**Small crop-spraying drone: product brief**

**Who and why**
- Smallholders and contractors who spray row crops on plots too small, wet or steep for a tractor.
- One person brings it in a pickup, sprays, refills and moves on.

**What it is**
- An electric multirotor that carries a tank of liquid and sprays it from 1 to 2 m above the crop.

**Targets**
- Tank: 4.5 litres, up to 1.1 kg a litre, so 5 kg of payload.
- Flight: at least 7 minutes, starting with a full tank.
- Spraying: a full tank out in under 3.5 minutes, an even band at least 2.5 m wide, and no dripping once spraying stops.
- Lift: at least 1.6 times the full take-off weight.
- One failed rotor must still allow a controlled landing with a full tank.
- Mass without liquid, battery included: 11 kg at most.

**Transport and field use**
- Folded, with its propellers on: within 2.0 m x 0.45 m x 0.65 m high.
- Folded and opened by one person with no more than one key.
- Battery changed without tools.
- Lands on stubble 60 mm high with only the landing gear touching.
- Survives a landing at three times its full weight.

**Environment**
- Outdoors, wet with its own spray: fertiliser and crop chemicals. Rinsed after use.

**Volume and cost**
- 120 a year.
- A mid-priced product. Cost matters, but field repair matters as much.
- Processes and suppliers are open.

## Design

**What a full tank asks for**

My mass budget is 9.0 kg dry. A piece-by-piece estimate for an aluminium structure reaches 9.9 kg, so I size for that: 9.9 + 5 = 14.9 kg, or 146 N. The structure takes 35 N at each rotor.

**Lifting it**

1. **Eight rotors on four arms.** Four large rotors would need 146 x 1.6 / 4 = 58 N each, and one failure would drop the aircraft. Six arms would add two folds and two locks. With eight rotors of about 33 N (an estimate), a dead tip rotor still leaves a balanced 33 + 16 + 66 + 49 = 164 N.

2. **One rotor above each tip, one hung under mid-arm.** They stand 725 and 353 mm from the centre, 372 mm apart, with 381 mm propellers. On the same side of the arm they would strike. On opposite sides their hubs are 96 mm apart in height. Stacked pairs at the tips would put the lower rotor in the upper one's wash, and raise the bending at the arm lock from 29 to 70 N x 0.6 m = 42 N m.

3. **Direct drive.** Hover needs about 0.35 N m a rotor (an estimate). The motor gives 0.42 N m continuously and 0.68 N m at peak. At 220 rpm per volt, 44.4 V gives 9,770 rpm unloaded, above the 8,100 rpm needed at full thrust. There is no gearbox.

**Folding without a weak hinge**

4. **The arms pivot inside the hub.** A hinge out on the tube would need a latch that carries the full bending. Here each arm turns 45 degrees on a post 45 mm from the centre, and is held again 80 mm further out. Full lift gives (35 x 680 + 35 x 308) / 80 = 432 N there. It pushes a tongue on the arm's collar up against the roof of a seat, so the lock screw does not carry it. The M6 screw at 2.5 N m adds about 2.5 / (0.2 x 0.006) = 2,080 N, which removes play.

5. **Arm tube 25 x 1 mm, 6061-T6.** At the collar's outer edge, 35 x (592 + 220) = 28.4 N m on 435 mm³ gives 65 MPa. A 20 mm tube would have half the stiffness. Bonded blocks spread the loads, so nothing hard bears on the thin wall at pivot or lock.

6. **A box for a hub.** Two 2 mm plates stand 30 mm apart, joined by a spine, two side walls, four seats and two cradles that hold the folded arms. Each seat stands over a leg, so one M6 screw ties upper plate, seat, lower plate and leg socket together.

**Carrying and spreading the liquid**

7. **The tank hangs under the hub.** On top, every spill would run over the electronics. Two straps hold it against foam pads. Its filler leads out behind the hub. With what stands in the filler, the liquid's centre is about 39 mm behind the rotors' centre, which shifts the balance by 5 x 39 / 14.9 = 13 mm as it empties.

8. **A boom, not nozzles on the arms.** Nozzles under the tip motors would span only 1.03 m and sit in the wash. Two 12 mm tubes of 7075-T6 put the end nozzles 2.02 m apart. The inner nozzles stand about 90 mm outside the nearest rotor disc in plan. The booms fold back 90 degrees in forks carried by both legs of each side.

9. **Flow.** Four 110-01 tips pass 0.4 l/min each at 3 bar, 1.6 l/min in all. The pump gives 3.5 l/min, and its bypass opens at 3.5 bar if tips clog. Each nozzle has an anti-drip valve.

10. **Legs.** Four 22 mm tubes splay 12.5 degrees around the tank. At three times the weight, one leg takes 110 N at a 65 mm offset: 7.2 N m on 331 mm³, or 22 MPa. A brace ties the front pair.

**Power kept out of the spray**

11. The 12-cell, 10 Ah pack slides in from behind, above the electronics. A gasketed cover encloses power board, flight controller and receiver. The potted speed controllers lie on the lower plate, which cools them.

**Making 120 a year**

- Flat plates: laser-cut 6061. Straps, pump bracket and battery deck: laser-cut and bent 5052. No dedicated tools.
- Blocks, clamps, seats and forks: milled 6061, with most cross holes drilled in jigs.
- Tank: rotationally moulded HDPE with a 3 mm wall. A steel shell suits this volume, and tank and spout come in one piece. Neck and outlet are turned HDPE, spin-welded on.
- Canopy: vacuum-formed ASA over one raised tool; its sides lean for draft.
- Skid tees and electronics cover: printed PA12, with no mould to pay for.
- Bought: motors, propellers, controllers, pump, nozzles, valves, fittings, battery, connectors and fasteners.

**Leads and hoses**

- Motor leads run inside the arms and leave 9 mm from the pivot, where folding hardly moves them. Each ends in a keyed plug behind a side wall.
- Leads pass the upper plate through slit foam seals. The battery plug is the main switch.
- 6 mm hose runs from tank to pump, to a manifold on each side, past the boom hinges and along the booms.

**Assembly and service**

1. Build the arms with their motors.
2. Fit the speed controllers to the lower plate, stand the posts on it, drop the arms on, and plug in the motors.
3. Add seats, cradles, spine, side walls and pump; close with the upper plate, and run the pivot screws up from below.
4. Fit leg sockets, lock screws, legs and boom carriers, then tank, straps and brace.
5. Fit manifolds, booms and hoses.
6. Fit board, seals, cover, deck, canopy, mast, propellers and battery.

Removing a side wall opens the way to controllers and plugs. The brief puts field repair level with cost, so each pivot undoes from below alone: one M4 x 40 screw runs up through the bored post into a nut pressed into the upper plate. A second screw from above would lie under the power board, and clearing away both board and tank is slow. Here the tank, its hoses, the brace and a side wall come off; the electronics stay in place, and the arm slides out between the plates with its post.

**Check against the brief**

- Tank and payload: 4.5 litres and 5 kg, met by design: about 4.5 litres below the spout's crown and 0.2 in the spout; to be confirmed by filling.
- Flight: 444 Wh, three quarters used, at 2,400 W gives 8 minutes. An estimate, to be tested.
- Tank emptied: 4.5 / 1.6 = 2.8 minutes, or 2.9 at 1.1 kg a litre, against 3.5; met at 3 bar.
- Band: to be tested in the rotors' wash. The middle nozzle gap is 833 mm against 596 mm outside, so evenness needs proving; failing that, the inner nozzles must move inward. There is no flow meter; pump speed sets the dose.
- Dripping: to be tested.
- Lift: 8 x 33 / 146 = 1.8 times the weight. To be tested on a thrust stand.
- One rotor out: 164 N against 146 N, a thin margin. To be tested, once the motors' time at full thrust and the thrust left for steering are worked out.
- Dry mass: 9.0 kg budget, 9.9 kg by the piece-by-piece estimate, both under 11 kg; to be weighed.
- Folded: 1,805 x 386 x 550 mm against 2,000 x 450 x 650, met with the blades laid along the arms.
- Folding: met with one key, for the arm locks; the boom locks turn by hand. Each arm lock leaves its thread after about ten turns and is then lifted out. The folded rear arms cover the filler cap, so they must be opened for filling.
- Battery change: met; one strap and one plug.
- Stubble: met; the drain hose ends 72 mm up, above the 60, and everything rigid but the landing gear is higher.
- Hard landing: to be tested. Straight down, all of it on one leg gives 4 x 22 = 88 MPa, under the tube's 240 MPa yield. Sideways loads and the printed tees are the doubt; both need sums first.
- Spray and rinsing: to be tested. The motors are open for cooling, so their bearings are the worry: sealed stainless ones must be specified. The battery and motor plugs sit outside the cover and need sealing too.
- Arm fatigue: to be tested. The inner motor's lead hole is on the tension side of the tube; the stress at its edge has to be calculated, or the hole moved.
- Rotor branches have no fuses, so that none can stop a rotor in flight. The pack's fuse is the only one behind them; the branch leads must be checked to outlast it in a short.
- Cost: not costed; suppliers' prices are still to be asked.

design.py (build123d, millimetres) builds the pieces and their assembly, and ends with product, the parts list, where each made piece names the folder of its shop programs. Its other words: bodies: what moves as one, the first standing still; joins: how the copies of a body hold; joints: a tree, each at 0 in the pose drawn; stops: copies that meet at the end of a range; cables: drawn only; order: each copy with the way it comes from, and how far; show: about six seconds of the product at work; carries: the load of its use; yearly: how many are made in a year; spec: the ratings, loads, sizes and flows of such a product; drives: what moves each axis; tools: tool points with their payload; balances: it walks, flies, swims or balances. Part 1 of 4:

FILE: design.py
"""Crop spraying drone: four folding arms, eight rotors, a 4.5 litre tank and a folding boom with four nozzles."""
import functools
import math

from build123d import *


UP = (Align.CENTER, Align.CENTER, Align.MIN)
DOWN = (Align.CENTER, Align.CENTER, Align.MAX)
SIDES = (1, -1)

# Fasteners
G18 = 9.73  # pipe thread G1/8, ISO 228
PITCH = {3: 0.5, 4: 0.7, 5: 0.8, 6: 1, 10: 1, G18: 0.907}  # M10 is the fine thread
TAP_DRILL = {3: 2.5, 4: 3.3, 5: 4.2, 6: 5, 10: 9, G18: 8.8}
CLEAR = {3: 3.4, 4: 4.5, 6: 6.6}
TAP_DEPTH, M4_DEPTH, TAP_RUN_OUT = 7, 9.5, 1.5
CLINCH_HOLE = 4.2
THUMB_SCREW = {4: (8, 6, 16, 9.5), 6: (12, 10, 24, 15)}  # collar's diameter and height, head's diameter, whole height; the fold locks
PIN_ROOM = 0.5  # holes in a tube clear the pins that bear in the block round it
BOND_GAP = 0.2  # on the diameter of a glued tube, which is drawn to 0.1
RIB_GRIP = 0.2  # how far the ribs and rubber of push-in plugs give
LEAD_IN = 0.5  # chamfer at the mouth of a bore
MILL_FILLET = 3.2  # inside corners

SHEET = 2
ARM_Z, HUB_GAP = 327, 30
FLOOR_Z, CEILING_Z = ARM_Z - HUB_GAP / 2, ARM_Z + HUB_GAP / 2
BELLY_Z, TOP_Z = FLOOR_Z - SHEET, CEILING_Z + SHEET
HUB_X, HUB_Y, HUB_CORNER, HUB_FILLET = 131, 134, 53, 6
FLOOR_WINDOW, FLOOR_WINDOW_AT = (28, 30), (32, 86)  # inside the sweep of the arms' collars
LEAD_SLOT, LEAD_SLOT_AT, SLOT_LINING, SLOT_LIP = (24, 12), (56, 17), 0.8, 1.5  # every plug passes them
WALL_X, WALL_LENGTH, WALL_SCREWS, WALL_POCKET, WALL_POCKET_AT = 126.5, 144, (-46, 0, 46), 36, 23
SPINE_LENGTH, SPINE_SCREWS, SPINE_POCKET, SPINE_POCKET_AT = 244, (-116, -32, -12, 12, 32, 116), 74, 74
BAR_T, POCKET_H, POCKET_DEPTH, POCKET_CORNER = 6, 23, 4, 6.5  # spine and side walls

# Arms
ARM_ANGLES = (-45, 45, 135, -135)
ARM_NAMES = ("front right", "rear right", "rear left", "front left")
FOLD_WAYS, FOLD = (-1, 1, -1, 1), 45
ARM_D, TUBE_WALL = 25, 1
ARM_START, ARM_LENGTH = 32, 720
TIP_R, INNER_R, PIVOT_R = 725, 353, 45
PIVOT_XY = PIVOT_R * math.cos(math.radians(45))
LEAD_EXIT_R, LEAD_EXIT_D, LEAD_ENTRY_D, GROMMET_LIP = 54, 14, 10, 0.9  # the motor leads leave beside the pivot, where the fold hardly moves them
POST_D, POST_PLAY, POST_CHAMFER, SLIP_T, SLIP_D = 8, 0.08, 0.4, 0.5, 16
POST_SCREW, POST_NUT_HOLE, POST_NUT_SHANK, POST_NUT_H = 40, 5.4, 1.38, 2  # the pivots undo from below, with the electronics in place
ROOT_LENGTH, ROOT_WIDTH, ROOT_CHAMFER, ROOT_PLAY, ROOT_NOTCH = 24, 30, 6, 0.15, 17
ROOT_HEIGHT = HUB_GAP - 2 * SLIP_T - ROOT_PLAY
ARM_COLLAR, ARM_COLLAR_LENGTH, TONGUE_REACH, TONGUE_TOP, TONGUE_LEAD = 29.5, 16, 28, 7.5, 2
LOCK_OFFSET, LOCK_HOLE, LOCK_LENGTH, STOW_HOLE = 21.5, 7.2, 20, 13
SEAT_W, SEAT_FILLET, SEAT_SCREW = 20, 1.5, 45
DOWEL_D, DOWEL_LENGTH, DOWEL_AT, DOWEL_GRIP, DOWEL_SHEET_HOLE, DOWEL_HOLE = 3, 14, 6.5, 7, 3.2, 3.3
NOTCH_W, NOTCH_LEAD = ARM_D + 0.25, 1
CRADLE_Y, CRADLE_T, CRADLE_JAW, CRADLE_SCREW_X = 128, 10, 20, 7
CRADLE_HALF = PIVOT_XY + CRADLE_JAW

# Motor mounts; the clamp screws take 0.6 N m, which the thin tube bears
CLAMP_X, CLAMP_T, CLAMP_WIDTH, CLAMP_SCREW_Y, CLAMP_SPLIT = 21, 8, 38, 15.5, 0.5
SADDLE_H, CAP_EAR, CAP_WALL = 18, 10, 3
MOTOR_PLATE = (52, 40)
MOTOR_Z = SADDLE_H + SHEET
MOTOR_PCD, MOTOR_LEAD_X, MOTOR_LEAD_D, MOTOR_LEAD_HOLE = 25, -11, 5, 7  # motor base: four M3 on a 25 circle

# Motor 3515, 220 KV
MOTOR_D, MOTOR_H, MOTOR_BASE_T, MOTOR_SHAFT = 41, 28, 5, 5
STATOR_D, STATOR_STACK, STATOR_BORE, STATOR_Z, SLOTS, MAGNETS = 35, 15, 15, 14.5, 24, 28
BEARING_D, BEARING_W, BEARING_Z = 11, 5, (1.5, 17)  # size 685

# Propeller 15 x 5.5, bought in balanced pairs; hub with a 5 bore and two M3 screws 12 apart
PROP_HUB_D, PROP_HUB_T, PROP_BORE, PROP_SCREW_X, PROP_WASHER_D, BLADE_EDGE = 22, 4, 5.02, 6, 20, 0.8
BLADE = [  # radius, leading edge, trailing edge, angle, thickness
    (8, 6, -6, 0, 3.4), (22, 9, -10, 13, 3.4), (38, 13, -16, 21, 3.3), (56, 15, -20, 21, 3.1), (76, 15, -21, 16, 2.9), (98, 14, -19, 13, 2.7),
    (120, 12, -17, 10.5, 2.4), (142, 10, -15, 9, 2.1), (162, 8, -12, 8, 1.8), (178, 5, -10, 7, 1.5), (190.5, -1, -7, 6.5, 1.1)]
AIRFOIL = [(0, 0), (0.1, 0.7), (0.3, 1), (0.6, 0.72), (1, 0)]  # share of the chord, share of the thickness
BLADE_CAMBER = 0.1  # times the tangent of the blade angle
PROP_POSES = (102, 20, -8, 10, 15, 40, 62, 30)  # tip and inner rotor of each arm

# Landing gear
SKID_X, SKID_Z, SKID_D, SKID_LENGTH = 178, 15, 16, 364
LEG_Y, LEG_D, LEG_SPLAY, LEG_LENGTH, LEG_BOLT_IN = 64, 22, 12.5, 279, 10
LEG_RUN = (BELLY_Z - SKID_Z) / math.cos(math.radians(LEG_SPLAY))
LEG_TOP_X = SKID_X - LEG_RUN * math.sin(math.radians(LEG_SPLAY))
SEAT_R, SEAT_OFFSET = ((LEG_TOP_X + side * LEG_Y) * math.cos(math.radians(45)) for side in SIDES)  # an arm's seat stands over each leg: along the arm, and beside it
SOCKET_D, SOCKET_LENGTH, SOCKET_HEAD, SOCKET_OVER, SOCKET_CHAMFER = 30, 36, 13, 4, 1.5
TEE_FLOOR = LEG_RUN - SOCKET_HEAD - LEG_LENGTH
TEE_D, TEE_H, TEE_SLEEVE_D, TEE_LENGTH, TEE_PLAY, TEE_BOSS_D = 28, 27, 23, 30, 0.3, 8
PAD_D, PAD_LENGTH = 30, 102
COLLAR_AT, COLLAR_D, COLLAR_H, COLLAR_EAR, COLLAR_SCREW_X, COLLAR_WIDTH, SLIT = 130, 29, 12, 26, 21, 12, 1.5
BRACE_D, BRACE_FLAT, BRACE_END, BRACE_DRAIN = 8, 14, 5, 2

# Boom
BOOM_D, BOOM_Y, BOOM_RISE, BOOM_START, BOOM_LENGTH, BOOM_FOLD = 12, 22, 2, 19, 881, 90
BOOM_NAMES = ("right", "left")
NOZZLE_X, TIE_X = (293, 889), (470, 600, 730)
CARRIER_AT, CARRIER_H, CARRIER_BACK, CARRIER_FACE, CARRIER_SCREW_Z = 211, 24, -15, -9, 6
LEG_CLAMP_T, LEG_CAP_EAR, CARRIER_TAP_DEPTH = 16, 8, 8
KNUCKLE, KNUCKLE_CORNER, KNUCKLE_LENGTH, KNUCKLE_PLAY = 16, 4.5, 32, 0.2
FORK_LENGTH, FORK_THROAT, FORK_TOP, FORK_BOTTOM, FORK_WALL, FORK_FILLET = 49, 15, 11.7, -18, 4, 4.2
FORK_SLOT, FORK_LEAN, FORK_WING = KNUCKLE + KNUCKLE_PLAY, LEG_SPLAY - BOOM_RISE, 7
BOOM_LOCK_X, BOOM_PIVOT_X, BOOM_PIVOT_D, BOOM_PIVOT_HOLE = 26, 40, 6, 6.05
BOOM_LOCK_R, BOOM_LOCK_LENGTH, BOOM_LOCK_HOLE = BOOM_PIVOT_X - BOOM_LOCK_X, 25, 8.5
NOZZLE_CLAMP_D, NOZZLE_CLAMP_T, NOZZLE_SEAT_Z, NOZZLE_PINCH_Z, NOZZLE_CHAMFER = 32, 16, -14, 10.5, 2.5
NOZZLE_CLAMP_BORE, NOZZLE_CLAMP_MOUTH = BOOM_D + 0.1, 15.5  # goes on by its countersunk mouth, and slides along the largest drawn tube until it is pinched
STEM_D, STEM_TOP, STEM_END, STEM_NUT = 10, -7, -20, (16, 5)  # the nozzle's stem M10 x 1; it is turned along the boom and locked by the nut
NOZZLE_PORT_Z, NOZZLE_PORT_X, NOZZLE_STUB_X, NOZZLE_END_Z, NOZZLE_BODY_D, VALVE_SEAT = -26, 50, 15, -80, 15, 37

# Tank and liquid
TANK_W, TANK_FRONT, TANK_BACK, TANK_BOTTOM, TANK_TOP, TANK_FILLET, TANK_WALL = 160, -69, 133, 133, 306, 24, 3
STRAP_Y, STRAP_W, STRAP_T, STRAP_SCREW_X, STRAP_END_X, STRAP_HOLE = (-26, 68), 15, 1.5, 88, 94, 4
PANEL, PANEL_RISE, PANEL_FLANK = (100, 110), 1.5, 4  # stands proud of the tank's front and stiffens it
SPOUT_D, SPOUT_Z, SPOUT_BEND, SPOUT_BLEND = 63, 262, 35, 6  # the filler, led out behind the canopy's tail and the leads; the full tank breathes along its crown
NECK_Y, NECK_TOP, NECK_PITCH, NECK_THREAD, NECK_BORE, NECK_SPIGOT, NECK_CHAMFER = 212, 309, 3, 11, 54, 58, 1.5  # cap thread 63 x 3
SPOUT_TOP, SPOUT_DOME = SPOUT_Z + SPOUT_BEND, 10  # the dome that shuts the moulding is milled off, and the neck welded on
BASKET_SEAT, BASKET_SEAT_DEPTH, BASKET_DEPTH, BASKET_TAPER = 57, 1.5, 33, 6
OUTLET_Y, OUTLET_FLANGE, OUTLET_FLANGE_T, OUTLET_D = 5, 26, 5, 18
TANK_PAD, TANK_PAD_AT = (14, 118, 6), (48, 15)  # squeezed by a third
PUMP_Y, PUMP_D, PUMP_TOP, PUMP_HEAD_Z, PUMP_BOTTOM, PUMP_PORT_Z = -95, 46, 300, 258, 198, 292
PUMP_SCREW_X, PUMP_SCREW_Z, BRACKET_W = 18, (266, 282), 50
BYPASS_Y, BYPASS_X, BYPASS_D, BYPASS_THREAD = 16.5, 13, 8, 5
PUMP_FACE_Y = PUMP_Y - PUMP_D / 2
MANIFOLD_T, MANIFOLD_W, MANIFOLD_TOP, MANIFOLD_BOTTOM, MANIFOLD_PORT_Z, PORT_DEPTH = 20, 30, 12, -37, -22, 8.5
HOSE_D, FITTING_H, ELBOW_H, ELBOW_REACH, VALVE_L, VALVE_MALE = 6, 19, 14, 21, 39, 7

# Canopy
CANOPY = [  # height, nose corner y, nose corner x, half width; the sides lean in for the forming tool's draft
    (342, -133, 43, 82.5), (362, -145, 40, 81.2), (383, -157, 38, 79.8), (408, -152, 49, 78.2), (434, -136, 60, 76.5),
    (455, -114, 67, 75.1), (468, -93, 70, 74), (472.5, -82, 69, 72), (474, -72, 65, 68)]
CANOPY_WALL, CANOPY_CROWN, CANOPY_CREASE, CANOPY_BULGE, CANOPY_SHOULDER_Y, CANOPY_TAIL_Y = 1.5, 5, 6, 0.85, -52, 176
CANOPY_REAR = [(62, TOP_Z), (104, 426), (CANOPY_TAIL_Y, 467)]  # an arc
CANOPY_VENT = [(-51, 468), (-142, 401), (-82, 404)]
CANOPY_ARCH = (37, 10)  # half width and height of the air inlet under the chin
ARCH_R = (CANOPY_ARCH[0] ** 2 + CANOPY_ARCH[1] ** 2) / (2 * CANOPY_ARCH[1])
CANOPY_SCREW_Y, CANOPY_SCREW_Z, CANOPY_HOLE, CANOPY_LEAN = (-42, 12), 357, 4, 3.75
CANOPY_SCREW_X = CANOPY[0][3] - (CANOPY_SCREW_Z - CANOPY[0][0]) * math.tan(math.radians(CANOPY_LEAN))
BLOCK, BUFFER_T = (10, 12, 18), 1  # blocks, buffers and the screws in them
BLOCK_INSET = CANOPY_WALL + BUFFER_T
BLOCK_X = CANOPY_SCREW_X - BLOCK_INSET * math.cos(math.radians(CANOPY_LEAN)) - BLOCK[0] / 2

# Antenna
MAST_X, MAST_Y, MAST_D, MAST_LENGTH = 97, 0, 5, 170
FOOT_D, FOOT_T, FOOT_BOSS_D, FOOT_H, FOOT_PCD, FOOT_SET_Z, FOOT_CHAMFER = 26, 5, 12, 16, 19, 11, 1
HOLDER_Z, HOLDER_H, HOLDER_BARREL_D, HOLDER_TOP_D, HOLDER_GRIP, HOLDER_SCREW_Z = 502, 36, 21, 32, 12, (7.5, 23)
MAST_FLAT, MAST_FLAT_W, STUB_D, STUB_H, STUB_FLAT = 2, 6, 12, 18, 5  # screws on flats keep the compass facing ahead; the flats count from the axis
MAST_FLAT_Z = (FOOT_SET_Z, HOLDER_Z - TOP_Z + HOLDER_SCREW_Z[0])
PUCK_D, PUCK_H = 50, 12

# Electrics
BOARD, BOARD_T, BOARD_CORNER, BOARD_POST, BOARD_SCREW = (66, 140), 1.6, 3, 10, (28, 64)
BOARD_Z = TOP_Z + BOARD_POST
XT30, MR30, QS8, GH = (10.2, 5.2, 6), (12.4, 5.2, 6), (36, 18, 14), (7.5, 4.4, 4)  # connectors: width, height, length of the nose
SOCKET_Y, SOCKET_BODY, PLUG_OUT, PLUG_GRIP = (-24, -8, 8, 24), 9.5, 12, 0.04
XT30_PIN_X, XT30_PITCH, MR30_PIN_Y, MR30_PITCH = 25, 5, -62, 3.5
TERMINAL, TERMINAL_AT, TERMINAL_PITCH, LUG_T, LUG_REACH = (10, 10, 6), (9, 56), 4.435, 1.5, 15  # screw terminals M4 with eight pins
MAIN_BODY, MAIN_OUT, MAIN_SCREW, MAIN_LEAD_D, CONTROL_HEADER_Y = 24, 22, (23, 98), 6.5, -35
MAIN_Z = BOARD_Z + QS8[1] / 2
CONTROLLER, CONTROLLER_PAD_T, SIGNAL_Y, SIGNAL_X, SIGNAL_Z, SIGNAL_OUT = (38, 52, 15), 3, (-18, -8, 8, 18), 10, 7, 4
ESC, ESC_X, ESC_Y, ESC_SOCKET_X = (44, 18, 8), 100, (-39, -13, 13, 39), 11
RECEIVER, RECEIVER_AT, AERIAL_AT, AERIAL_LENGTH = (18, 30, 10), (-24, -88), (80, -120), 55
COVER = [(40, -112), (68, -38), (68, 45), (36, 77)]  # the right half of its outline
COVER_WALL, COVER_FLANGE, COVER_CORNER, COVER_EAR, COVER_NOTCH, COVER_VENT_Z = 1.6, 4, 8, 11, (50, 26), 24
GASKET_T, GASKET_SQUEEZE = 3, 1
SEAL_T, SEAL_SQUEEZE, TAIL_SEAL_SQUEEZE, SEAL_GRIP, SEAL_SLIT = 6, 1.2, 2, 3.5, 0.4  # beside a 4 mm lead in its tighter hole, the foam is squeezed by a quarter
COVER_Z = TOP_Z + GASKET_T - GASKET_SQUEEZE
SEAL_SUPPLY, SEAL_SIGNAL, SEAL_AERIAL, SEAL_COMPASS = (-7, -1.5), (3.5, 7), 6, 19  # where the leads pass, from the middle of each seal
DECK_POST, DECK_SCREW, DECK_Y, BATTERY_PAD = 40, (66, 62), -6, (110, 160, 3)
DECK_Z = TOP_Z + DECK_POST
BATTERY, BATTERY_LEAD_Z, BATTERY_HANDLE, WEBBING, DECK_WINDOW_X = (118, 168, 65), 12, (70, 22, 10), (20, 1.5), 24
RAIL_LENGTH, RAIL_H, RAIL_FLANGE, RAIL_CORNER, RAIL_PAD, RAIL_PLAY, LIP_H = 100, 75, 16, 4, (100, 12, 3), 1, 16
RAIL_WINDOW, RAIL_WINDOW_Y, RAIL_SLOT, RAIL_SLOT_Y, RAIL_MIDDLE = (32, 40), (-28, 10), (3, 22), 42, 40
RAIL_GAP = BATTERY[0] + 2 * RAIL_PAD[2] + RAIL_PLAY
LIP_Y, BATTERY_BACK = DECK_Y - BATTERY[1] / 2 - RAIL_PAD[2], DECK_Y + BATTERY[1] / 2
BATTERY_Z = DECK_Z + SHEET + BATTERY_PAD[2]


def corners(x, y):
    return [(a * x, b * y) for a in SIDES for b in SIDES]


def turned(x, y, angle):
    c, s = math.cos(math.radians(angle)), math.sin(math.radians(angle))
    return x * c - y * s, x * s + y * c


# Hole patterns that plates and fasteners share
PIVOTS = [turned(PIVOT_R, 0, a) for a in ARM_ANGLES]
SEAT_HOLES = [turned(SEAT_R, -way * SEAT_OFFSET, a) for a, way in zip(ARM_ANGLES, FOLD_WAYS)]
DOWEL_HOLES = [turned(SEAT_R + side * DOWEL_AT, -way * SEAT_OFFSET, a) for a, way in zip(ARM_ANGLES, FOLD_WAYS) for side in SIDES]
SOCKET_DOWELS = [turned(DOWEL_AT, 0, a) for a in ARM_ANGLES]  # one pair for a front leg, the other for a rear one
LOCK_HOLES = [turned(SEAT_R, -way * LOCK_OFFSET, a) for a, way in zip(ARM_ANGLES, FOLD_WAYS)]
STOW_X, STOW_Y = PIVOT_XY + LOCK_OFFSET, PIVOT_XY + SEAT_R - PIVOT_R  # a folded arm's lock screw: at the tail from above, at the nose from below, clear of the canopy
CRADLE_HOLES = corners(CRADLE_SCREW_X, CRADLE_Y)
BAR_HOLES = [(x, 0) for x in SPINE_SCREWS] + [(side * WALL_X, y) for side in SIDES for y in WALL_SCREWS]
STRAP_HOLES = [(side * STRAP_SCREW_X, y) for y in STRAP_Y for side in SIDES]
BLOCK_HOLES = [(side * BLOCK_X, y) for side in SIDES for y in CANOPY_SCREW_Y]
CANOPY_SCREWS = [Location((side * CANOPY_SCREW_X, y, CANOPY_SCREW_Z), (0, side * (90 - CANOPY_LEAN), 0)) for side in SIDES for y in CANOPY_SCREW_Y]
BLOCK_FACE = Location((BLOCK[0] / 2, 0, CANOPY_SCREW_Z - TOP_Z - BLOCK_INSET * math.sin(math.radians(CANOPY_LEAN))), (0, 90 - CANOPY_LEAN, 0))
BOARD_POSTS = corners(*BOARD_SCREW) + [(side * MAIN_SCREW[0], MAIN_SCREW[1]) for side in SIDES]  # the last two carry the battery's socket
TERMINALS = [(side * TERMINAL_AT[0], TERMINAL_AT[1]) for side in SIDES]
SOCKET_PINS = [(1.9, [(x, y + dy) for y in SOCKET_Y for x, dy in corners(XT30_PIN_X, XT30_PITCH / 2)] + [(k * MR30_PITCH, MR30_PIN_Y) for k in (-1, 0, 1)]),
               (1.85, [(x + u * TERMINAL_PITCH, y + v * TERMINAL_PITCH) for x, y in TERMINALS for u in (-1, 0, 1) for v in (-1, 0, 1) if u or v]), (4.3, TERMINALS)]
FOOT_HOLES = [turned(FOOT_PCD / 2, 0, a) for a in (-135, -60, 45, 135)]  # uneven, so that the foot fits one way only
MOTOR_HOLES = [turned(MOTOR_PCD / 2, 0, a) for a in ARM_ANGLES]
BRACE_EYE = Pos(SKID_X, 0, SKID_Z) * Rot(0, -LEG_SPLAY, 0) * Pos(-COLLAR_SCREW_X, 0, COLLAR_AT)


@functools.cache
def tapped(d, depth=TAP_DEPTH):
    """A blind tapped hole that runs down from the origin, with the tap drill's run-out."""
    with BuildPart() as hole:
        Cylinder(d / 2, depth, align=DOWN)
        Cylinder(TAP_DRILL[d] / 2, depth + TAP_RUN_OUT, align=DOWN)
    return hole.part


def spun(profile):
    """A round body from its half outline, given as (radius, z)."""
    with BuildPart() as body:
        with BuildSketch(Plane.XZ):
            with BuildLine():
                Polyline(*profile, close=True)
            make_face()
        revolve(axis=Axis.Z)
    return body.part


# ---------------------------------------------------------------- hub

def hub_outline():
    """What both hub plates have in common."""
    with BuildSketch() as plate:
        Rectangle(2 * HUB_X, 2 * HUB_Y)
        chamfer(plate.vertices(), HUB_CORNER)
        fillet(plate.vertices(), HUB_FILLET)
        with Locations(*PIVOTS):
            Circle(CLEAR[4] / 2, mode=Mode.SUBTRACT)
        with Locations(*CRADLE_HOLES, *BAR_HOLES):
            Circle(CLEAR[3] / 2, mode=Mode.SUBTRACT)
        with Locations(*SEAT_HOLES):
            Circle(CLEAR[6] / 2, mode=Mode.SUBTRACT)
        with Locations((0, PUMP_Y)):
            SlotOverall(*LEAD_SLOT, mode=Mode.SUBTRACT)
    return plate.sketch


def make_lower_plate():
    with BuildPart() as plate:
        extrude(hub_outline(), amount=SHEET)
        with BuildSketch():
            with Locations(*DOWEL_HOLES):
                Circle(DOWEL_SHEET_HOLE / 2)
            with Locations(*[(side * STOW_X, -STOW_Y) for side in SIDES]):
                Circle(LOCK_HOLE / 2)
            with Locations(*STRAP_HOLES):
                Circle(CLINCH_HOLE / 2)
            with Locations(*corners(*FLOOR_WINDOW_AT)):
                RectangleRounded(*FLOOR_WINDOW, 8)
        extrude(amount=SHEET, mode=Mode.SUBTRACT)
    return plate.part


def make_upper_plate():
    with BuildPart() as plate:
        extrude(hub_outline(), amount=SHEET)
        with BuildSketch():
            with Locations(*BOARD_POSTS, *corners(*DECK_SCREW), *BLOCK_HOLES, *[(MAST_X + x, MAST_Y + y) for x, y in FOOT_HOLES]):
                Circle(CLEAR[3] / 2)
            with Locations(*LOCK_HOLES):
                Circle(LOCK_HOLE / 2)
            with Locations(*[(side * STOW_X, STOW_Y) for side in SIDES]):
                Circle(STOW_HOLE / 2)  # the lock screw's collar stands in it
            with Locations(*PIVOTS):
                Circle(POST_NUT_HOLE / 2)
            with Locations(*corners(*LEAD_SLOT_AT)):
                SlotOverall(*LEAD_SLOT, rotation=90)
        extrude(amount=SHEET, mode=Mode.SUBTRACT)
    return plate.part


def hub_bar(length, screws, pocket, pocket_at):
    """Stands on edge between the plates and is screwed to both, which makes the hub a box beam."""
    with BuildPart() as bar:
        Box(length, HUB_GAP, BAR_T)
        with BuildSketch(Plane.XY.offset(BAR_T / 2)):
            with GridLocations(2 * pocket_at, 0, 2, 1):
                RectangleRounded(pocket, POCKET_H, POCKET_CORNER)
        extrude(amount=-POCKET_DEPTH, mode=Mode.SUBTRACT)
        with Locations(*[Location((x, side * HUB_GAP / 2, 0), (-90 * side, 0, 0)) for x in screws for side in SIDES]):
            add(tapped(3), mode=Mode.SUBTRACT)
    return bar.part


def make_hub_spine():
    """Carries the arms' lift across the hub, from the side walls to the pivots."""
    return hub_bar(SPINE_LENGTH, SPINE_SCREWS, SPINE_POCKET, SPINE_POCKET_AT)


def make_side_wall():
    """Unscrewed, it slides out and opens the way to the speed controllers and the motors' plugs."""
    return hub_bar(WALL_LENGTH, WALL_SCREWS, WALL_POCKET, WALL_POCKET_AT)


def notch():
    """The mouth that an arm swings into: the arm's axis is at the origin, and it enters from +x."""
    with BuildSketch() as mouth:
        with Locations(((NOTCH_W - ARM_D) / 2, 0)):
            Circle(NOTCH_W / 2)
            Rectangle(CRADLE_JAW, NOTCH_W, align=(Align.MIN, Align.CENTER))
        Polygon((CRADLE_JAW - 2 * NOTCH_LEAD, -NOTCH_W / 2), (CRADLE_JAW + 2 * NOTCH_LEAD, -NOTCH_W / 2 - 2 * NOTCH_LEAD),
                (CRADLE_JAW + 2 * NOTCH_LEAD, NOTCH_W / 2 + 2 * NOTCH_LEAD), (CRADLE_JAW - 2 * NOTCH_LEAD, NOTCH_W / 2), align=None)
    return mouth.sketch


def seat_outline():
    with BuildSketch() as face:
        Circle(SEAT_W / 2)
        Rectangle(SEAT_OFFSET - ARM_COLLAR / 2, SEAT_W, align=(Align.MIN, Align.CENTER))
    return face.sketch


def make_arm_seat():
    """A pillar over each leg, which hands the leg's bending to both plates and is the open arm's stop; the arm's tongue is drawn up against its roof. x points to the arm."""
    stop, roof = SEAT_OFFSET - TONGUE_REACH, HUB_GAP / 2 + TONGUE_TOP
    with BuildPart() as seat:
        extrude(seat_outline(), amount=HUB_GAP)
        with BuildSketch(Plane.XZ) as mouth:
            with Locations((stop, roof)):
                Rectangle(SEAT_OFFSET, HUB_GAP, align=(Align.MIN, Align.MAX))
            fillet(mouth.vertices(), SEAT_FILLET)
        extrude(amount=SEAT_W, both=True, mode=Mode.SUBTRACT)
        chamfer(seat.edges().filter_by(Axis.Y).group_by(Axis.X)[-1].sort_by(Axis.Z)[0], TONGUE_LEAD)
        Hole(CLEAR[6] / 2)
        with Locations((SEAT_OFFSET - LOCK_OFFSET, 0, 0)):
            Hole(LOCK_HOLE / 2)
        with GridLocations(0, 2 * DOWEL_AT, 1, 2):
            Cylinder(DOWEL_D / 2, DOWEL_GRIP + TAP_RUN_OUT, align=UP, mode=Mode.SUBTRACT)
    return seat.part


def make_arm_cradle():
    """Holds a pair of folded arms at the nose or the tail."""
    with BuildPart() as cradle:
        with BuildSketch():
            Rectangle(2 * CRADLE_HALF, HUB_GAP)
            with PolarLocations(PIVOT_XY, 2):
                add(notch(), mode=Mode.SUBTRACT)
        extrude(amount=CRADLE_T / 2, both=True)
        with Locations(*[Location((x, y, 0), (-math.copysign(90, y), 0, 0)) for x, y in corners(CRADLE_SCREW_X, HUB_GAP / 2)]):
            add(tapped(3), mode=Mode.SUBTRACT)
    return cradle.part


def make_pivot_post():
    with BuildPart() as post:
        Cylinder((POST_D - POST_PLAY) / 2, HUB_GAP, align=UP)
        chamfer(post.edges().filter_by(GeomType.CIRCLE), POST_CHAMFER)
        Hole(CLEAR[4] / 2)
    return post.part


def make_post_nut():
    """Pressed into the upper plate from above; the post's screw draws it down."""
    return spun([(2, -POST_NUT_SHANK), (POST_NUT_HOLE / 2, -POST_NUT_SHANK), (POST_NUT_HOLE / 2, 0), (3.95, 0), (3.95, POST_NUT_H), (2, POST_NUT_H)])


def make_slip_washer():
    with BuildPart() as washer:
        Cylinder(SLIP_D / 2, SLIP_T, align=UP)
        Hole((POST_D + 0.3) / 2)
    return washer.part


# ---------------------------------------------------------------- arms and rotors

def tube(d, length):
    with BuildPart() as stock:
        with BuildSketch():
            Circle(d / 2)
            Circle(d / 2 - TUBE_WALL, mode=Mode.SUBTRACT)
        extrude(amount=length)
    return stock.part


def make_arm_tube():
    """Lies along x, which counts from the middle of the aircraft."""
    with BuildPart() as arm:
        with Locations(Location((ARM_START, 0, 0), (0, 90, 0))):
            add(tube(ARM_D, ARM_LENGTH))
        with Locations((PIVOT_R, 0, 0)):
            Cylinder((POST_D + PIN_ROOM) / 2, 2 * ARM_D, mode=Mode.SUBTRACT)
        with Locations(Location((LEAD_EXIT_R, 0, 0), (90, 0, 0))):
            Cylinder(LEAD_EXIT_D / 2, 2 * ARM_D, mode=Mode.SUBTRACT)
        with Locations(Pos(TIP_R + MOTOR_LEAD_X, 0, 0), Location((INNER_R + MOTOR_LEAD_X, 0, 0), (180, 0, 0))):
            Cylinder(LEAD_ENTRY_D / 2, ARM_D, align=UP, mode=Mode.SUBTRACT)
    return arm.part


def make_root_block():
    """Bonded on the arm's inner end; z runs along the arm."""
    with BuildPart() as block:
        with BuildSketch() as face:
            Rectangle(ROOT_WIDTH, ROOT_HEIGHT)
            chamfer(face.vertices(), ROOT_CHAMFER)
            Circle((ARM_D + BOND_GAP) / 2, mode=Mode.SUBTRACT)
        extrude(amount=ROOT_LENGTH)
        chamfer(block.edges().filter_by(GeomType.CIRCLE), LEAD_IN)
        with Locations(Location((0, 0, PIVOT_R - ARM_START), (90, 0, 0))):
            Hole(POST_D / 2)
        with Locations((0, 0, LEAD_EXIT_R - ARM_START - ROOT_NOTCH / 2)):
            Box(ROOT_WIDTH, ROOT_NOTCH, ROOT_LENGTH, align=(Align.MIN, Align.CENTER, Align.MIN), mode=Mode.SUBTRACT)  # room for the leads' grommet
    return block.part


def arm_collar_outline():
    half = ARM_COLLAR / 2
    with BuildSketch() as face:
        Polygon((TONGUE_REACH, -half), (TONGUE_REACH, TONGUE_TOP - TONGUE_LEAD), (TONGUE_REACH - TONGUE_LEAD, TONGUE_TOP), (half, TONGUE_TOP), (TONGUE_TOP, half),
                (-TONGUE_TOP, half), (-half, TONGUE_TOP), (-half, -TONGUE_TOP), (-TONGUE_TOP, -half), align=None)
        fillet(face.vertices().sort_by_distance((half, TONGUE_TOP))[0], MILL_FILLET)
    return face.sketch


def make_arm_collar():
    """Bonded on the arm where it is bent most, so that nothing bears on the bare tube; z runs along the arm, and the tongue along x takes the lock screw."""
    with BuildPart() as collar:
        extrude(arm_collar_outline(), amount=ARM_COLLAR_LENGTH / 2, both=True)
        Hole((ARM_D + BOND_GAP) / 2)
        chamfer(collar.edges().filter_by(lambda edge: edge.is_closed), LEAD_IN)
        with Locations(Location((LOCK_OFFSET, 0, 0), (90, 0, 0))):
            Hole(3)
    return collar.part


def make_clamp_saddle():
    with BuildPart() as saddle:
        with BuildSketch():
            with Locations((0, CLAMP_SPLIT)):
                Rectangle(CLAMP_WIDTH, SADDLE_H - CLAMP_SPLIT, align=(Align.CENTER, Align.MIN))
            Circle(ARM_D / 2, mode=Mode.SUBTRACT)
        extrude(amount=CLAMP_T / 2, both=True)
        with Locations(*[Location((side * CLAMP_SCREW_Y, y, 0), (turn, 0, 0)) for side in SIDES for y, turn in ((CLAMP_SPLIT, 90), (SADDLE_H, -90))]):
            add(tapped(3), mode=Mode.SUBTRACT)
            Hole(TAP_DRILL[3] / 2)
    return saddle.part


def clamp_cap(bore, ear, thickness):
    with BuildPart() as cap:
        with BuildSketch() as face:
            Circle(bore / 2 + CAP_WALL)
            Rectangle(CLAMP_WIDTH, 2 * (ear + CLAMP_SPLIT))
            fillet([v for v in face.vertices() if abs(v.Y + ear + CLAMP_SPLIT) < 0.01 and abs(v.X) < bore / 2 + CAP_WALL], MILL_FILLET)
            with Locations((0, -CLAMP_SPLIT)):
                Rectangle(2 * CLAMP_WIDTH, bore, align=(Align.CENTER, Align.MIN), mode=Mode.SUBTRACT)
            Circle(bore / 2, mode=Mode.SUBTRACT)
        extrude(amount=thickness / 2, both=True)
        with Locations(*[Location((side * CLAMP_SCREW_Y, 0, 0), (90, 0, 0)) for side in SIDES]):
            Hole(CLEAR[3] / 2)
    return cap.part


def make_clamp_cap():
    return clamp_cap(ARM_D, CAP_EAR, CLAMP_T)


def make_motor_plate():
    with BuildPart() as plate:
        with BuildSketch():
            RectangleRounded(*MOTOR_PLATE, 3)
            Circle(4.5, mode=Mode.SUBTRACT)  # clears the shaft's clip
            with Locations(*MOTOR_HOLES, *corners(CLAMP_X, CLAMP_SCREW_Y)):
                Circle(CLEAR[3] / 2, mode=Mode.SUBTRACT)
            with GridLocations(-2 * MOTOR_LEAD_X, 0, 2, 1):
                Circle(MOTOR_LEAD_HOLE / 2, mode=Mode.SUBTRACT)  # the lead passes whichever way round the plate lies
        extrude(amount=SHEET)
    return plate.part


def make_motor_base():
    with BuildPart() as base:
        Cylinder(MOTOR_D / 2 - 0.5, MOTOR_BASE_T, align=UP)
        chamfer(base.edges().sort_by(Axis.Z)[0], 1)
        Cylinder(STATOR_BORE / 2, BEARING_Z[1] + BEARING_W, align=UP)
        Hole(BEARING_D / 2 - 1)
        with Locations((0, 0, BEARING_Z[0] + BEARING_W)):
            Cylinder(BEARING_D / 2, 2 * BEARING_W, align=DOWN, mode=Mode.SUBTRACT)
        with Locations((0, 0, BEARING_Z[1])):
            Cylinder(BEARING_D / 2, BEARING_W, align=UP, mode=Mode.SUBTRACT)
        with Locations(*MOTOR_HOLES):
            Hole(1.5)
        with BuildSketch():
            with PolarLocations(14, 3, start_angle=-90, angular_range=270):
                SlotOverall(9, 5, rotation=90)  # cooling air
        extrude(amount=MOTOR_BASE_T, mode=Mode.SUBTRACT)
    return base.part


def make_motor_stator():
    with BuildPart() as stator:
        with BuildSketch(Plane.XY.offset(STATOR_Z)):
            Circle(STATOR_D / 2)
            Circle(STATOR_BORE / 2, mode=Mode.SUBTRACT)
            with PolarLocations(STATOR_D / 2 - 3, SLOTS):
                Rectangle(8, 0.9, mode=Mode.SUBTRACT)
        extrude(amount=STATOR_STACK / 2, both=True)
    return stator.part


def make_motor_bearing():
    inner, outer = MOTOR_SHAFT / 2 + 0.02, BEARING_D / 2
    return spun([(inner, 0), (3.4, 0), (3.4, 0.4), (4.6, 0.4), (4.6, 0), (outer, 0), (outer, BEARING_W), (4.6, BEARING_W),
                 (4.6, BEARING_W - 0.4), (3.4, BEARING_W - 0.4), (3.4, BEARING_W), (inner, BEARING_W)])


def make_motor_bell():
    """The turning part: shaft with its clip, spoked cap, steel ring and magnets."""
    rim, shaft, low, top = MOTOR_D / 2, MOTOR_SHAFT / 2, MOTOR_BASE_T + 0.5, BEARING_Z[1] + BEARING_W
    with BuildPart() as bell:
        add(spun([(0, 0.3), (3.3, 0.3), (3.3, BEARING_Z[0] - 0.05), (shaft, BEARING_Z[0] - 0.05), (shaft, top + 0.05), (3.3, top + 0.05), (3.3, top + 0.6),
                  (9, top + 0.6), (11, 25), (rim - 1.2, 23.5), (rim - 1.2, low), (rim, low), (rim, 24), (rim - 1.5, 25.5), (10, MOTOR_H),
                  (shaft, MOTOR_H), (shaft, MOTOR_H + 5), (shaft - 0.5, MOTOR_H + 5.5), (0, MOTOR_H + 5.5)]))
        with BuildSketch(Plane.XY.offset(STATOR_Z)):
            with PolarLocations(STATOR_D / 2 + 1.2, MAGNETS):
                Rectangle(1.8, 3.2)
        extrude(amount=STATOR_STACK / 2, both=True)
        with BuildSketch(Plane.XY.offset(top + 1)):
            with PolarLocations(14.5, 6):
                SlotOverall(10, 5, rotation=90)
        extrude(amount=MOTOR_H - top, mode=Mode.SUBTRACT)
        with Locations(*[(side * PROP_SCREW_X, 0, MOTOR_H) for side in SIDES]):
            Cylinder(1.5, 5, align=DOWN, mode=Mode.SUBTRACT)
    return bell.part


def camber_line(row, hand):
    """Points from the leading to the trailing edge of one blade section, each with its half thickness."""
    radius, lead, trail, angle, thick = row
    slope, chord = math.tan(math.radians(angle)), lead - trail
    return [(Vector(radius, hand * (lead - s * chord), PROP_HUB_T / 2 + slope * chord * (0.5 - s + 4 * BLADE_CAMBER * s * (1 - s))),
             Vector(0, 0, (BLADE_EDGE + (thick - BLADE_EDGE) * share) / 2)) for s, share in AIRFOIL]


@functools.cache
def blade(hand):
    sections = []
    for row in BLADE:
        back, face = ([point + side * half for point, half in camber_line(row, hand)] for side in SIDES)
        shares = [s for s, _ in AIRFOIL]
        sections.append(Wire([Edge.make_spline(back, parameters=shares), Edge.make_line(back[-1], face[-1]),
                              Edge.make_spline(face[::-1], parameters=[1 - s for s in shares[::-1]]), Edge.make_line(face[0], back[0])]))
    return Solid.make_loft(sections)


def propeller(hand):
    """hand: 1 turns anticlockwise seen from above."""
    with BuildPart() as prop:
        Cylinder(PROP_HUB_D / 2, PROP_HUB_T, align=UP)
        with PolarLocations(0, 2):
            add(blade(hand))
        Hole(PROP_BORE / 2)
        with GridLocations(2 * PROP_SCREW_X, 0, 2, 1):
            Hole(CLEAR[3] / 2)
    return prop.part


def make_propeller_ccw():
    return propeller(1)


def make_propeller_cw():
    return propeller(-1)


def make_propeller_washer():
    with BuildPart() as washer:
        Cylinder(PROP_WASHER_D / 2, SHEET, align=UP)
        Hole((MOTOR_SHAFT + 0.3) / 2)
        with GridLocations(2 * PROP_SCREW_X, 0, 2, 1):
            Hole(1.6)
    return washer.part


def make_arm_plug():
    bore = ARM_D / 2 - TUBE_WALL
    ribs = [point for z in (-3, -6, -9) for point in ((bore - 1, z + 0.9), (bore + RIB_GRIP, z + 0.9), (bore + RIB_GRIP, z), (bore - 1, z))]
    return spun([(0, 4), (ARM_D / 2 - 1.5, 4), (ARM_D / 2, 2.5), (ARM_D / 2, 0), (bore - 1, 0), *ribs, (bore - 1, -11), (bore - 2, -11), (bore - 2, 2.8), (0, 2.8)])


def arm_grommet(hole, bore):
    """Lines a hole in the arm's wall, and its lips follow the tube; the arm runs along x, the hole along z."""
    with BuildPart() as wall:
        with Locations(Location((-ARM_D / 2, 0, 0), (0, 90, 0))):
            add(tube(ARM_D, ARM_D))
        Hole(hole / 2)
    with BuildPart() as grommet:
        with BuildSketch(Plane.YZ):
            Circle(ARM_D / 2 + GROMMET_LIP)
            Circle(ARM_D / 2 - TUBE_WALL - GROMMET_LIP, mode=Mode.SUBTRACT)
        extrude(amount=hole, both=True)
        Cylinder(hole / 2 + GROMMET_LIP, ARM_D, align=UP, mode=Mode.INTERSECT)
        add(wall.part, mode=Mode.SUBTRACT)
        Hole(bore / 2)
    return grommet.part


# ---------------------------------------------------------------- landing gear

def make_leg_socket():
    """z runs up the leg; the head is cut at the splay, and one screw from the top of the hub draws it against the lower plate and the arm's seat."""
    with BuildPart() as socket:
        with Locations((0, 0, -SOCKET_LENGTH)):
            Cylinder(SOCKET_D / 2, SOCKET_LENGTH + SOCKET_OVER, align=UP)
            Cylinder((LEG_D + BOND_GAP) / 2, SOCKET_LENGTH - SOCKET_HEAD, align=UP, mode=Mode.SUBTRACT)
        mouth = socket.edges().group_by(Axis.Z)[0].sort_by(SortBy.RADIUS)
        chamfer(mouth[0], LEAD_IN)
        chamfer(socket.edges().group_by(Axis.Z)[0].sort_by(SortBy.RADIUS)[-1], SOCKET_CHAMFER)
        with Locations(Rot(0, LEG_SPLAY, 0)):
            Box(2 * SOCKET_D, 2 * SOCKET_D, SOCKET_D, align=UP, mode=Mode.SUBTRACT)
            Cylinder(3, SOCKET_HEAD + 2, align=DOWN, mode=Mode.SUBTRACT)
            with Locations(*SOCKET_DOWELS):
                Cylinder(DOWEL_HOLE / 2, DOWEL_LENGTH - DOWEL_GRIP - SHEET + 1, align=DOWN, mode=Mode.SUBTRACT)
        with Locations(Location((0, 0, -SOCKET_HEAD - LEG_BOLT_IN), (90, 0, 0))):
            Hole(CLEAR[3] / 2)
    return socket.part


def make_leg():
    with BuildPart() as leg:
        add(tube(LEG_D, LEG_LENGTH))
        with Locations(*[Location((0, 0, z), (90, 0, 0)) for z in (LEG_BOLT_IN, LEG_LENGTH - LEG_BOLT_IN)]):
            Hole(CLEAR[3] / 2)
    return leg.part


def make_skid_tee():
    """The skid runs along y, the leg up z."""
    bolts = [(Location((0, 0, TEE_FLOOR + LEG_BOLT_IN), (90, 0, 0)), SOCKET_D), (Rot(0, 90, 0), TEE_SLEEVE_D + 1)]
    with BuildPart() as tee:
        add(spun([(0, 0), (TEE_SLEEVE_D / 2 - 1, 0), (TEE_D / 2, TEE_FLOOR), (TEE_D / 2, TEE_H - 1), (TEE_D / 2 - 1, TEE_H), (0, TEE_H)]))
        Cylinder(TEE_SLEEVE_D / 2, TEE_LENGTH, rotation=(90, 0, 0))
        for place, across in bolts:
            with Locations(place):
                Cylinder(TEE_BOSS_D / 2, across)
                Hole(CLEAR[3] / 2)
        Cylinder((SKID_D + TEE_PLAY) / 2, 2 * TEE_LENGTH, rotation=(90, 0, 0), mode=Mode.SUBTRACT)
        with Locations((0, 0, TEE_FLOOR)):
            Cylinder((LEG_D + TEE_PLAY) / 2, TEE_H, align=UP, mode=Mode.SUBTRACT)
        mouths = [tee.faces().sort_by(Axis.Z)[-1], *[end for end in tee.faces().filter_by(Plane.XZ) if end.area > 100]]
        chamfer([edge for mouth in mouths for edge in mouth.inner_wires()[0].edges()], LEAD_IN)
    return tee.part


def make_skid():
    with BuildPart() as skid:
        add(tube(SKID_D, SKID_LENGTH))
        with Locations(*[Location((0, 0, SKID_LENGTH / 2 + side * LEG_Y), (0, 90, 0)) for side in SIDES]):
            Hole(CLEAR[3] / 2)
    return skid.part


def make_skid_pad():
    with BuildPart() as pad:
        Cylinder(PAD_D / 2, PAD_LENGTH, align=UP)
        Hole(SKID_D / 2)
    return pad.part


def make_skid_plug():
    with BuildPart() as plug:
        Cylinder(PAD_D / 2 - 1, 10, align=UP)
        fillet(plug.edges().sort_by(Axis.Z)[-1], 8)
        with Locations((0, 0, 10)):
            Hole(4.5, depth=1.5)
        Cylinder(SKID_D / 2 - TUBE_WALL + RIB_GRIP, 14, align=DOWN)
        chamfer(plug.edges().sort_by(Axis.Z)[0], 1)
    return plug.part


def collar_outline():
    with BuildSketch() as face:
        Circle(COLLAR_D / 2)
        Rectangle(COLLAR_EAR, COLLAR_WIDTH, align=(Align.MAX, Align.CENTER))
        fillet([v for v in face.vertices() if -COLLAR_EAR < v.X < 0], MILL_FILLET)
    return face.sketch


def make_brace_collar():
    with BuildPart() as collar:
        extrude(collar_outline(), amount=COLLAR_H / 2, both=True)
        Hole(LEG_D / 2)
        chamfer(collar.edges().filter_by(GeomType.CIRCLE).filter_by(lambda edge: edge.is_closed), LEAD_IN)
        Box(COLLAR_EAR, SLIT, COLLAR_H, align=(Align.MAX, Align.CENTER, Align.CENTER), mode=Mode.SUBTRACT)
        with Locations(Location((-COLLAR_SCREW_X, 0, 0), (90, 0, 0))):
            Cylinder(CLEAR[3] / 2, COLLAR_WIDTH, align=UP, mode=Mode.SUBTRACT)
            Cylinder(1.5, COLLAR_WIDTH, align=DOWN, mode=Mode.SUBTRACT)
    return collar.part


def make_brace():
    """A tube along x with both ends pressed flat."""
    end = BRACE_EYE.position.X + BRACE_END
    flat, round_from = end - BRACE_FLAT, end - BRACE_FLAT - 1.2 * BRACE_D
    wide = math.pi * (BRACE_D - TUBE_WALL) / 2 + TUBE_WALL
    with BuildPart() as brace:
        for inset, mode in ((0, Mode.ADD), (TUBE_WALL, Mode.SUBTRACT)):
            with BuildSketch(Plane.YZ.offset(round_from)):
                SlotOverall(BRACE_D - 2 * inset + 0.02, BRACE_D - 2 * inset, rotation=90)
            with BuildSketch(Plane.YZ.offset(flat)):
                SlotOverall(wide - 2 * inset, 2 * TUBE_WALL - 1.9 * inset, rotation=90)
            loft(mode=mode)
        with BuildSketch(Plane.YZ.offset(flat)):
            SlotOverall(wide, 2 * TUBE_WALL, rotation=90)
        extrude(amount=BRACE_FLAT)
        with Locations(Rot(0, 90, 0)):
            add(tube(BRACE_D, round_from))
        with Locations(Location((end - BRACE_END, 0, 0), (90, 0, 0))):
            Hole(CLEAR[3] / 2)
        with Locations(Location((round_from - BRACE_D, 0, 0), (90, 0, 0))):
            Hole(BRACE_DRAIN / 2)
        mirror(about=Plane.YZ)
    return brace.part


# ---------------------------------------------------------------- boom

def make_boom_carrier():
    """Spans both legs of one side; x points outward, z up the legs."""
    with BuildPart() as carrier:
        with BuildSketch() as face:
            with Locations((CARRIER_BACK, 0)):
                Rectangle(CARRIER_FACE - CARRIER_BACK, 2 * LEG_Y, align=(Align.MIN, Align.CENTER))
            with Locations(*[(CARRIER_BACK, side * LEG_Y) for side in SIDES]):
                Rectangle(-CARRIER_BACK - CLAMP_SPLIT, CLAMP_WIDTH, align=(Align.MIN, Align.CENTER))
            fillet([v for v in face.vertices() if abs(v.X - CARRIER_FACE) < 0.01], 5.5)
            with GridLocations(0, 2 * LEG_Y, 1, 2):
                Circle(LEG_D / 2, mode=Mode.SUBTRACT)
        extrude(amount=CARRIER_H / 2, both=True)
        with Locations(*[Location((0, y, z), (0, 90, 0)) for y, z in corners(BOOM_Y, CARRIER_SCREW_Z)]):
            Hole(CLEAR[4] / 2)
        with Locations(*[Location((-CLAMP_SPLIT, leg + y, 0), (0, 90, 0)) for leg, y in corners(LEG_Y, CLAMP_SCREW_Y)]):
            add(tapped(3, CARRIER_TAP_DEPTH), mode=Mode.SUBTRACT)
    return carrier.part


def make_leg_cap():
    return clamp_cap(LEG_D, LEG_CAP_EAR, LEG_CLAMP_T)


def fork_locks(hand):
    """Where the lock screw stands with the boom open, and folded."""
    return [(BOOM_LOCK_X, 0), (BOOM_PIVOT_X, -hand * BOOM_LOCK_R)]


def boom_fork(hand):
    """x runs along the boom. The wall on the side that the boom folds to is its stop, open and folded; in both places the lock screw clamps the knuckle on the lower cheek."""
    lean, half, wing = math.tan(math.radians(FORK_LEAN)), KNUCKLE / 2, BOOM_LOCK_R + FORK_WING
    with BuildPart() as fork:
        with BuildSketch(Plane.XZ.offset(hand * wing)):
            Polygon((-FORK_BOTTOM * lean, FORK_BOTTOM), (FORK_LENGTH - 4, FORK_BOTTOM), (FORK_LENGTH, FORK_BOTTOM + 4), (FORK_LENGTH, FORK_TOP), (-FORK_TOP * lean, FORK_TOP), align=None)
        extrude(amount=-hand * (wing + half + FORK_WALL))
        for start, depth in ((FORK_THROAT, wing + half), (BOOM_PIVOT_X - half, wing + half + FORK_WALL)):
            with BuildSketch(Plane.XZ.offset(hand * wing)) as gap:
                with Locations((start, -half)):
                    Rectangle(FORK_LENGTH, FORK_SLOT, align=(Align.MIN, Align.MIN))
                fillet(gap.vertices(), FORK_FILLET)
            extrude(amount=-hand * depth, mode=Mode.SUBTRACT)
        chamfer([edge for edge in fork.edges().filter_by(Axis.Y).group_by(Axis.X)[-1] if abs(edge.center().Z) < half + 1], LEAD_IN)
        with BuildSketch(Plane.XZ.offset(hand * wing)):
            with Locations((BOOM_PIVOT_X - FORK_WING, 0)):
                Rectangle(FORK_LENGTH, FORK_LENGTH, align=(Align.MAX, Align.CENTER))
        extrude(amount=-hand * (wing - half), mode=Mode.SUBTRACT)
        with Locations(*fork_locks(hand)):
            Cylinder(BOOM_LOCK_HOLE / 2, FORK_TOP, align=UP, mode=Mode.SUBTRACT)
            Cylinder(2, -FORK_BOTTOM, align=DOWN, mode=Mode.SUBTRACT)
        with Locations((BOOM_PIVOT_X, 0, 0)):
            Cylinder(BOOM_PIVOT_HOLE / 2, FORK_TOP, align=UP, mode=Mode.SUBTRACT)
            Cylinder(2.5, -FORK_BOTTOM, align=DOWN, mode=Mode.SUBTRACT)
        with Locations(*[Rot(0, -FORK_LEAN, 0) * Location((0, 0, side * CARRIER_SCREW_Z), (0, -90, 0)) for side in SIDES]):
            add(tapped(4, M4_DEPTH), mode=Mode.SUBTRACT)
    return fork.part


def make_right_fork():
    return boom_fork(1)


def make_left_fork():
    return boom_fork(-1)


def make_boom_knuckle():
    with BuildPart() as knuckle:
        with BuildSketch(Plane.YZ.offset(BOOM_START)):
            RectangleRounded(KNUCKLE, KNUCKLE, KNUCKLE_CORNER)
            Circle((BOOM_D + BOND_GAP) / 2, mode=Mode.SUBTRACT)
        extrude(amount=KNUCKLE_LENGTH)
        chamfer(knuckle.edges().filter_by(lambda edge: edge.is_closed), LEAD_IN)
        with Locations((BOOM_LOCK_X, 0, 0)):
            Hole(CLEAR[4] / 2)
        with Locations((BOOM_PIVOT_X, 0, 0)):
            Hole(BOOM_PIVOT_HOLE / 2)
    return knuckle.part

def make_boom_tube():
    with BuildPart() as boom:
        with Locations(Location((BOOM_START, 0, 0), (0, 90, 0))):
            add(tube(BOOM_D, BOOM_LENGTH))
        with Locations((BOOM_LOCK_X, 0, 0)):
            Hole((CLEAR[4] + PIN_ROOM) / 2)
        with Locations((BOOM_PIVOT_X, 0, 0)):
            Hole((BOOM_PIVOT_D + PIN_ROOM) / 2)
    return boom.part


def nozzle_clamp_outline():
    with BuildSketch() as face:
        Circle(NOZZLE_CLAMP_D / 2)
        with Locations((0, NOZZLE_SEAT_Z)):
            Rectangle(NOZZLE_CLAMP_D, NOZZLE_CLAMP_D, align=(Align.CENTER, Align.MAX), mode=Mode.SUBTRACT)
    return face.sketch


def make_nozzle_clamp():
    """A slit disc on the boom, which runs along x; the nozzle hangs at -y."""
    with BuildPart() as clamp:
        Cylinder(NOZZLE_CLAMP_D / 2, NOZZLE_CLAMP_T)
        chamfer(clamp.edges().filter_by(GeomType.CIRCLE), NOZZLE_CHAMFER)
        extrude(nozzle_clamp_outline(), amount=NOZZLE_CLAMP_T, both=True, mode=Mode.INTERSECT)
        with Locations(Location((0, NOZZLE_SEAT_Z, 0), (90, 0, 0))):
            Cylinder(STEM_D / 2, -NOZZLE_SEAT_Z, align=DOWN, mode=Mode.SUBTRACT)
        Cylinder(NOZZLE_CLAMP_BORE / 2, 2 * NOZZLE_CLAMP_D, rotation=(0, 90, 0), mode=Mode.SUBTRACT)
        with Locations(Location((-NOZZLE_CLAMP_D / 2, 0, 0), (0, 90, 0))):
            Cone(NOZZLE_CLAMP_MOUTH / 2, 0, NOZZLE_CLAMP_MOUTH / 2, align=UP, mode=Mode.SUBTRACT)
        Box(2 * NOZZLE_CLAMP_D, NOZZLE_CLAMP_D, SLIT, align=(Align.CENTER, Align.MIN, Align.CENTER), mode=Mode.SUBTRACT)
        with Locations((0, NOZZLE_PINCH_Z, 0)):
            Cylinder(CLEAR[3] / 2, NOZZLE_CLAMP_T, align=UP, mode=Mode.SUBTRACT)
            Cylinder(1.5, NOZZLE_CLAMP_T, align=DOWN, mode=Mode.SUBTRACT)
    return clamp.part


CHECK_VALVE = Location((0, 0, NOZZLE_PORT_Z), (0, -135, 0))  # the anti-drip valve points inboard and down


def nozzle_body(ports):
    """The origin is on the boom's axis. Liquid runs from the ports down the valve's seat tube, back round it, and down to the tip."""
    with BuildPart() as body:
        add(spun([(0, STEM_TOP), (STEM_D / 2, STEM_TOP), (STEM_D / 2, STEM_END), (NOZZLE_BODY_D / 2, STEM_END - 1),
                  (NOZZLE_BODY_D / 2, NOZZLE_END_Z), (0, NOZZLE_END_Z)]))
        for side in SIDES:
            with Locations(Location((0, 0, NOZZLE_PORT_Z), (0, 90 * side, 0))):
                if side in ports:
                    add(spun([(0, 0), (4.5, 0), (4.5, 22), (5.5, 24), (5.5, NOZZLE_PORT_X - 4), (4, NOZZLE_PORT_X - 3), (4.6, NOZZLE_PORT_X - 1), (4.6, NOZZLE_PORT_X), (0, NOZZLE_PORT_X)]))
                else:
                    add(spun([(0, 0), (4.5, 0), (4.5, 10), (5.5, 10), (5.5, NOZZLE_STUB_X), (0, NOZZLE_STUB_X)]))
        with Locations(CHECK_VALVE):
            Cylinder(NOZZLE_BODY_D / 2 - 0.3, VALVE_SEAT, align=UP)
            add(spun([(0, 0), (1.5, 0), (1.5, VALVE_SEAT - 1), (2.7, VALVE_SEAT - 1), (2.7, 11), (5.3, 11), (5.3, VALVE_SEAT), (0, VALVE_SEAT)]), mode=Mode.SUBTRACT)
        for side in ports:
            with Locations(Location((0, 0, NOZZLE_PORT_Z), (0, 90 * side, 0))):
                add(spun([(0, -2), (2.1, -2), (2.1, NOZZLE_PORT_X - 16), (HOSE_D / 2 + 0.1, NOZZLE_PORT_X - 16), (HOSE_D / 2 + 0.1, NOZZLE_PORT_X), (0, NOZZLE_PORT_X)]), mode=Mode.SUBTRACT)
        with Locations((0, 0, -38)):
            Cylinder(4.5, -NOZZLE_END_Z, align=DOWN, mode=Mode.SUBTRACT)
        with Locations(Location((0, 0, -40.3), (0, -90, 0))):
            Cylinder(1.5, 8.4, align=UP, mode=Mode.SUBTRACT)
    return body.part


def make_check_diaphragm():
    coils = [point for z in range(3, 11, 2) for point in ((2.2, z), (3.2, z + 0.5), (2.2, z + 1))]
    return spun([(0, 0), (7, 0), (7, 1), (4, 1), (4, 2.5), (2.2, 2.5), *coils, (2.2, 12), (0, 12)])


def make_check_valve_cap():
    bore = NOZZLE_BODY_D / 2 - 0.3
    with BuildPart() as cap:
        add(spun([(bore, -5), (10.5, -5), (11.5, -4), (11.5, 7), (8.5, 8.5), (8.5, 13), (7, 14.5), (0, 14.5), (0, 12), (5.3, 12), (5.3, 1), (bore, 1)]))
        with PolarLocations(13, 8):
            Cylinder(3, 30, mode=Mode.SUBTRACT)
    return cap.part


def make_nozzle_cap():
    bore = NOZZLE_BODY_D / 2
    with BuildPart() as cap:
        add(spun([(bore, 14), (9.5, 14), (12, 10), (12, 0), (10, -5), (7, -7), (5, -7), (5, -3), (bore, -3)]))
        with PolarLocations(13.2, 10):
            Cylinder(2, 40, mode=Mode.SUBTRACT)
    return cap.part


def make_spray_tip():
    with BuildPart() as tip:
        add(spun([(3, -1), (7.4, -1), (7.4, -3), (4.95, -3), (4.95, -11), (3.5, -12.5), (0.5, -12.5), (0.5, -10), (3, -8)]))
        with BuildSketch(Plane.YZ):
            Polygon((-1, -13), (1, -13), (0, -10.6), align=None)  # the fan spreads along the boom
        extrude(amount=6, both=True, mode=Mode.SUBTRACT)
    return tip.part


def make_nozzle_strainer():
    with BuildPart() as strainer:
        add(spun([(2.8, -1), (7.4, -1), (7.4, 0), (3.5, 0), (3.5, 22), (0, 22), (0, 21), (2.8, 21)]))
        with Locations((0, 0, 11)):
            with PolarLocations(0, 3, angular_range=180):
                Box(10, 1, 16, mode=Mode.SUBTRACT)
    return strainer.part


def make_hose_tie():
    """Round the boom and the hose under it."""
    with BuildPart() as tie:
        for grow, mode in ((0.9, Mode.ADD), (0, Mode.SUBTRACT)):
            with BuildSketch(Plane.YZ):
                big, small, apart = BOOM_D / 2 + grow, HOSE_D / 2 + 0.2 + grow, (BOOM_D + HOSE_D) / 2 + 0.2
                sine = (big - small) / apart
                cosine = math.sqrt(1 - sine * sine)
                Circle(big)
                with Locations((0, -apart)):
                    Circle(small)
                Polygon((-big * cosine, -big * sine), (-small * cosine, -apart - small * sine), (small * cosine, -apart - small * sine), (big * cosine, -big * sine), align=None)
            extrude(amount=1.25, both=True, mode=mode)
        with Locations((0, 0, BOOM_D / 2 + 0.3)):
            Box(4.4, 4.4, 3, align=UP)
    return tie.part


# ---------------------------------------------------------------- tank, pump and plumbing

def strap_groove(inset):
    """The room that keeps a strap in its place round the tank; its flanks slope."""
    floor, flank, middle = STRAP_W / 2 + 1 + inset / 6, 6, (TANK_TOP + TANK_BOTTOM) / 2
    with BuildPart() as waist:
        for y, depth in ((-floor - flank, -0.5), (-floor, STRAP_T), (floor, STRAP_T), (floor + flank, -0.5)):
            with BuildSketch(Plane.XZ.offset(y)):
                with Locations((0, middle)):
                    RectangleRounded(TANK_W - 2 * (inset + depth), TANK_TOP - TANK_BOTTOM - 2 * (inset + depth), TANK_FILLET - inset - depth)
        loft(ruled=True)
    with BuildPart() as groove:
        with Locations((0, 0, middle)):
            Box(2 * TANK_W, 2 * (floor + flank), 2 * TANK_W)
        add(waist.part, mode=Mode.SUBTRACT)
    return groove.part


@functools.cache
def tank_body(inset):
    """The tank's skin as moulded, or with an inset the room inside it."""
    front, middle, top = TANK_FRONT + PANEL_RISE, (TANK_TOP + TANK_BOTTOM) / 2, SPOUT_TOP + SPOUT_DOME - inset
    with BuildPart() as spout:
        with BuildLine(Plane.YZ) as way:
            FilletPolyline((TANK_BACK - TANK_FILLET, SPOUT_Z), (NECK_Y, SPOUT_Z), (NECK_Y, top), radius=SPOUT_BEND)
        with BuildSketch(Plane.XY.offset(top)):
            with Locations((0, NECK_Y)):
                Circle(SPOUT_D / 2 - inset)
        sweep(path=way.wire())
        fillet(spout.edges().group_by(Axis.Z)[-1], SPOUT_BLEND - inset)
    with BuildPart() as body:
        with Locations((0, (front + TANK_BACK) / 2, middle)):
            Box(TANK_W - 2 * inset, TANK_BACK - front - 2 * inset, TANK_TOP - TANK_BOTTOM - 2 * inset)
        fillet(body.edges(), TANK_FILLET - inset)
        for y, grow in ((front, PANEL_FLANK), (TANK_FRONT, 0)):
            with BuildSketch(Plane.XZ.offset(-y - inset)):
                with Locations((0, middle)):
                    RectangleRounded(PANEL[0] + 2 * grow, PANEL[1] + 2 * grow, 8 + grow)
        loft(ruled=True)
        with Locations(*[(0, y, 0) for y in STRAP_Y]):
            add(strap_groove(inset), mode=Mode.SUBTRACT)
        add(spout.part)
        fillet(body.edges(Select.NEW), SPOUT_BLEND + inset)
    return body.part
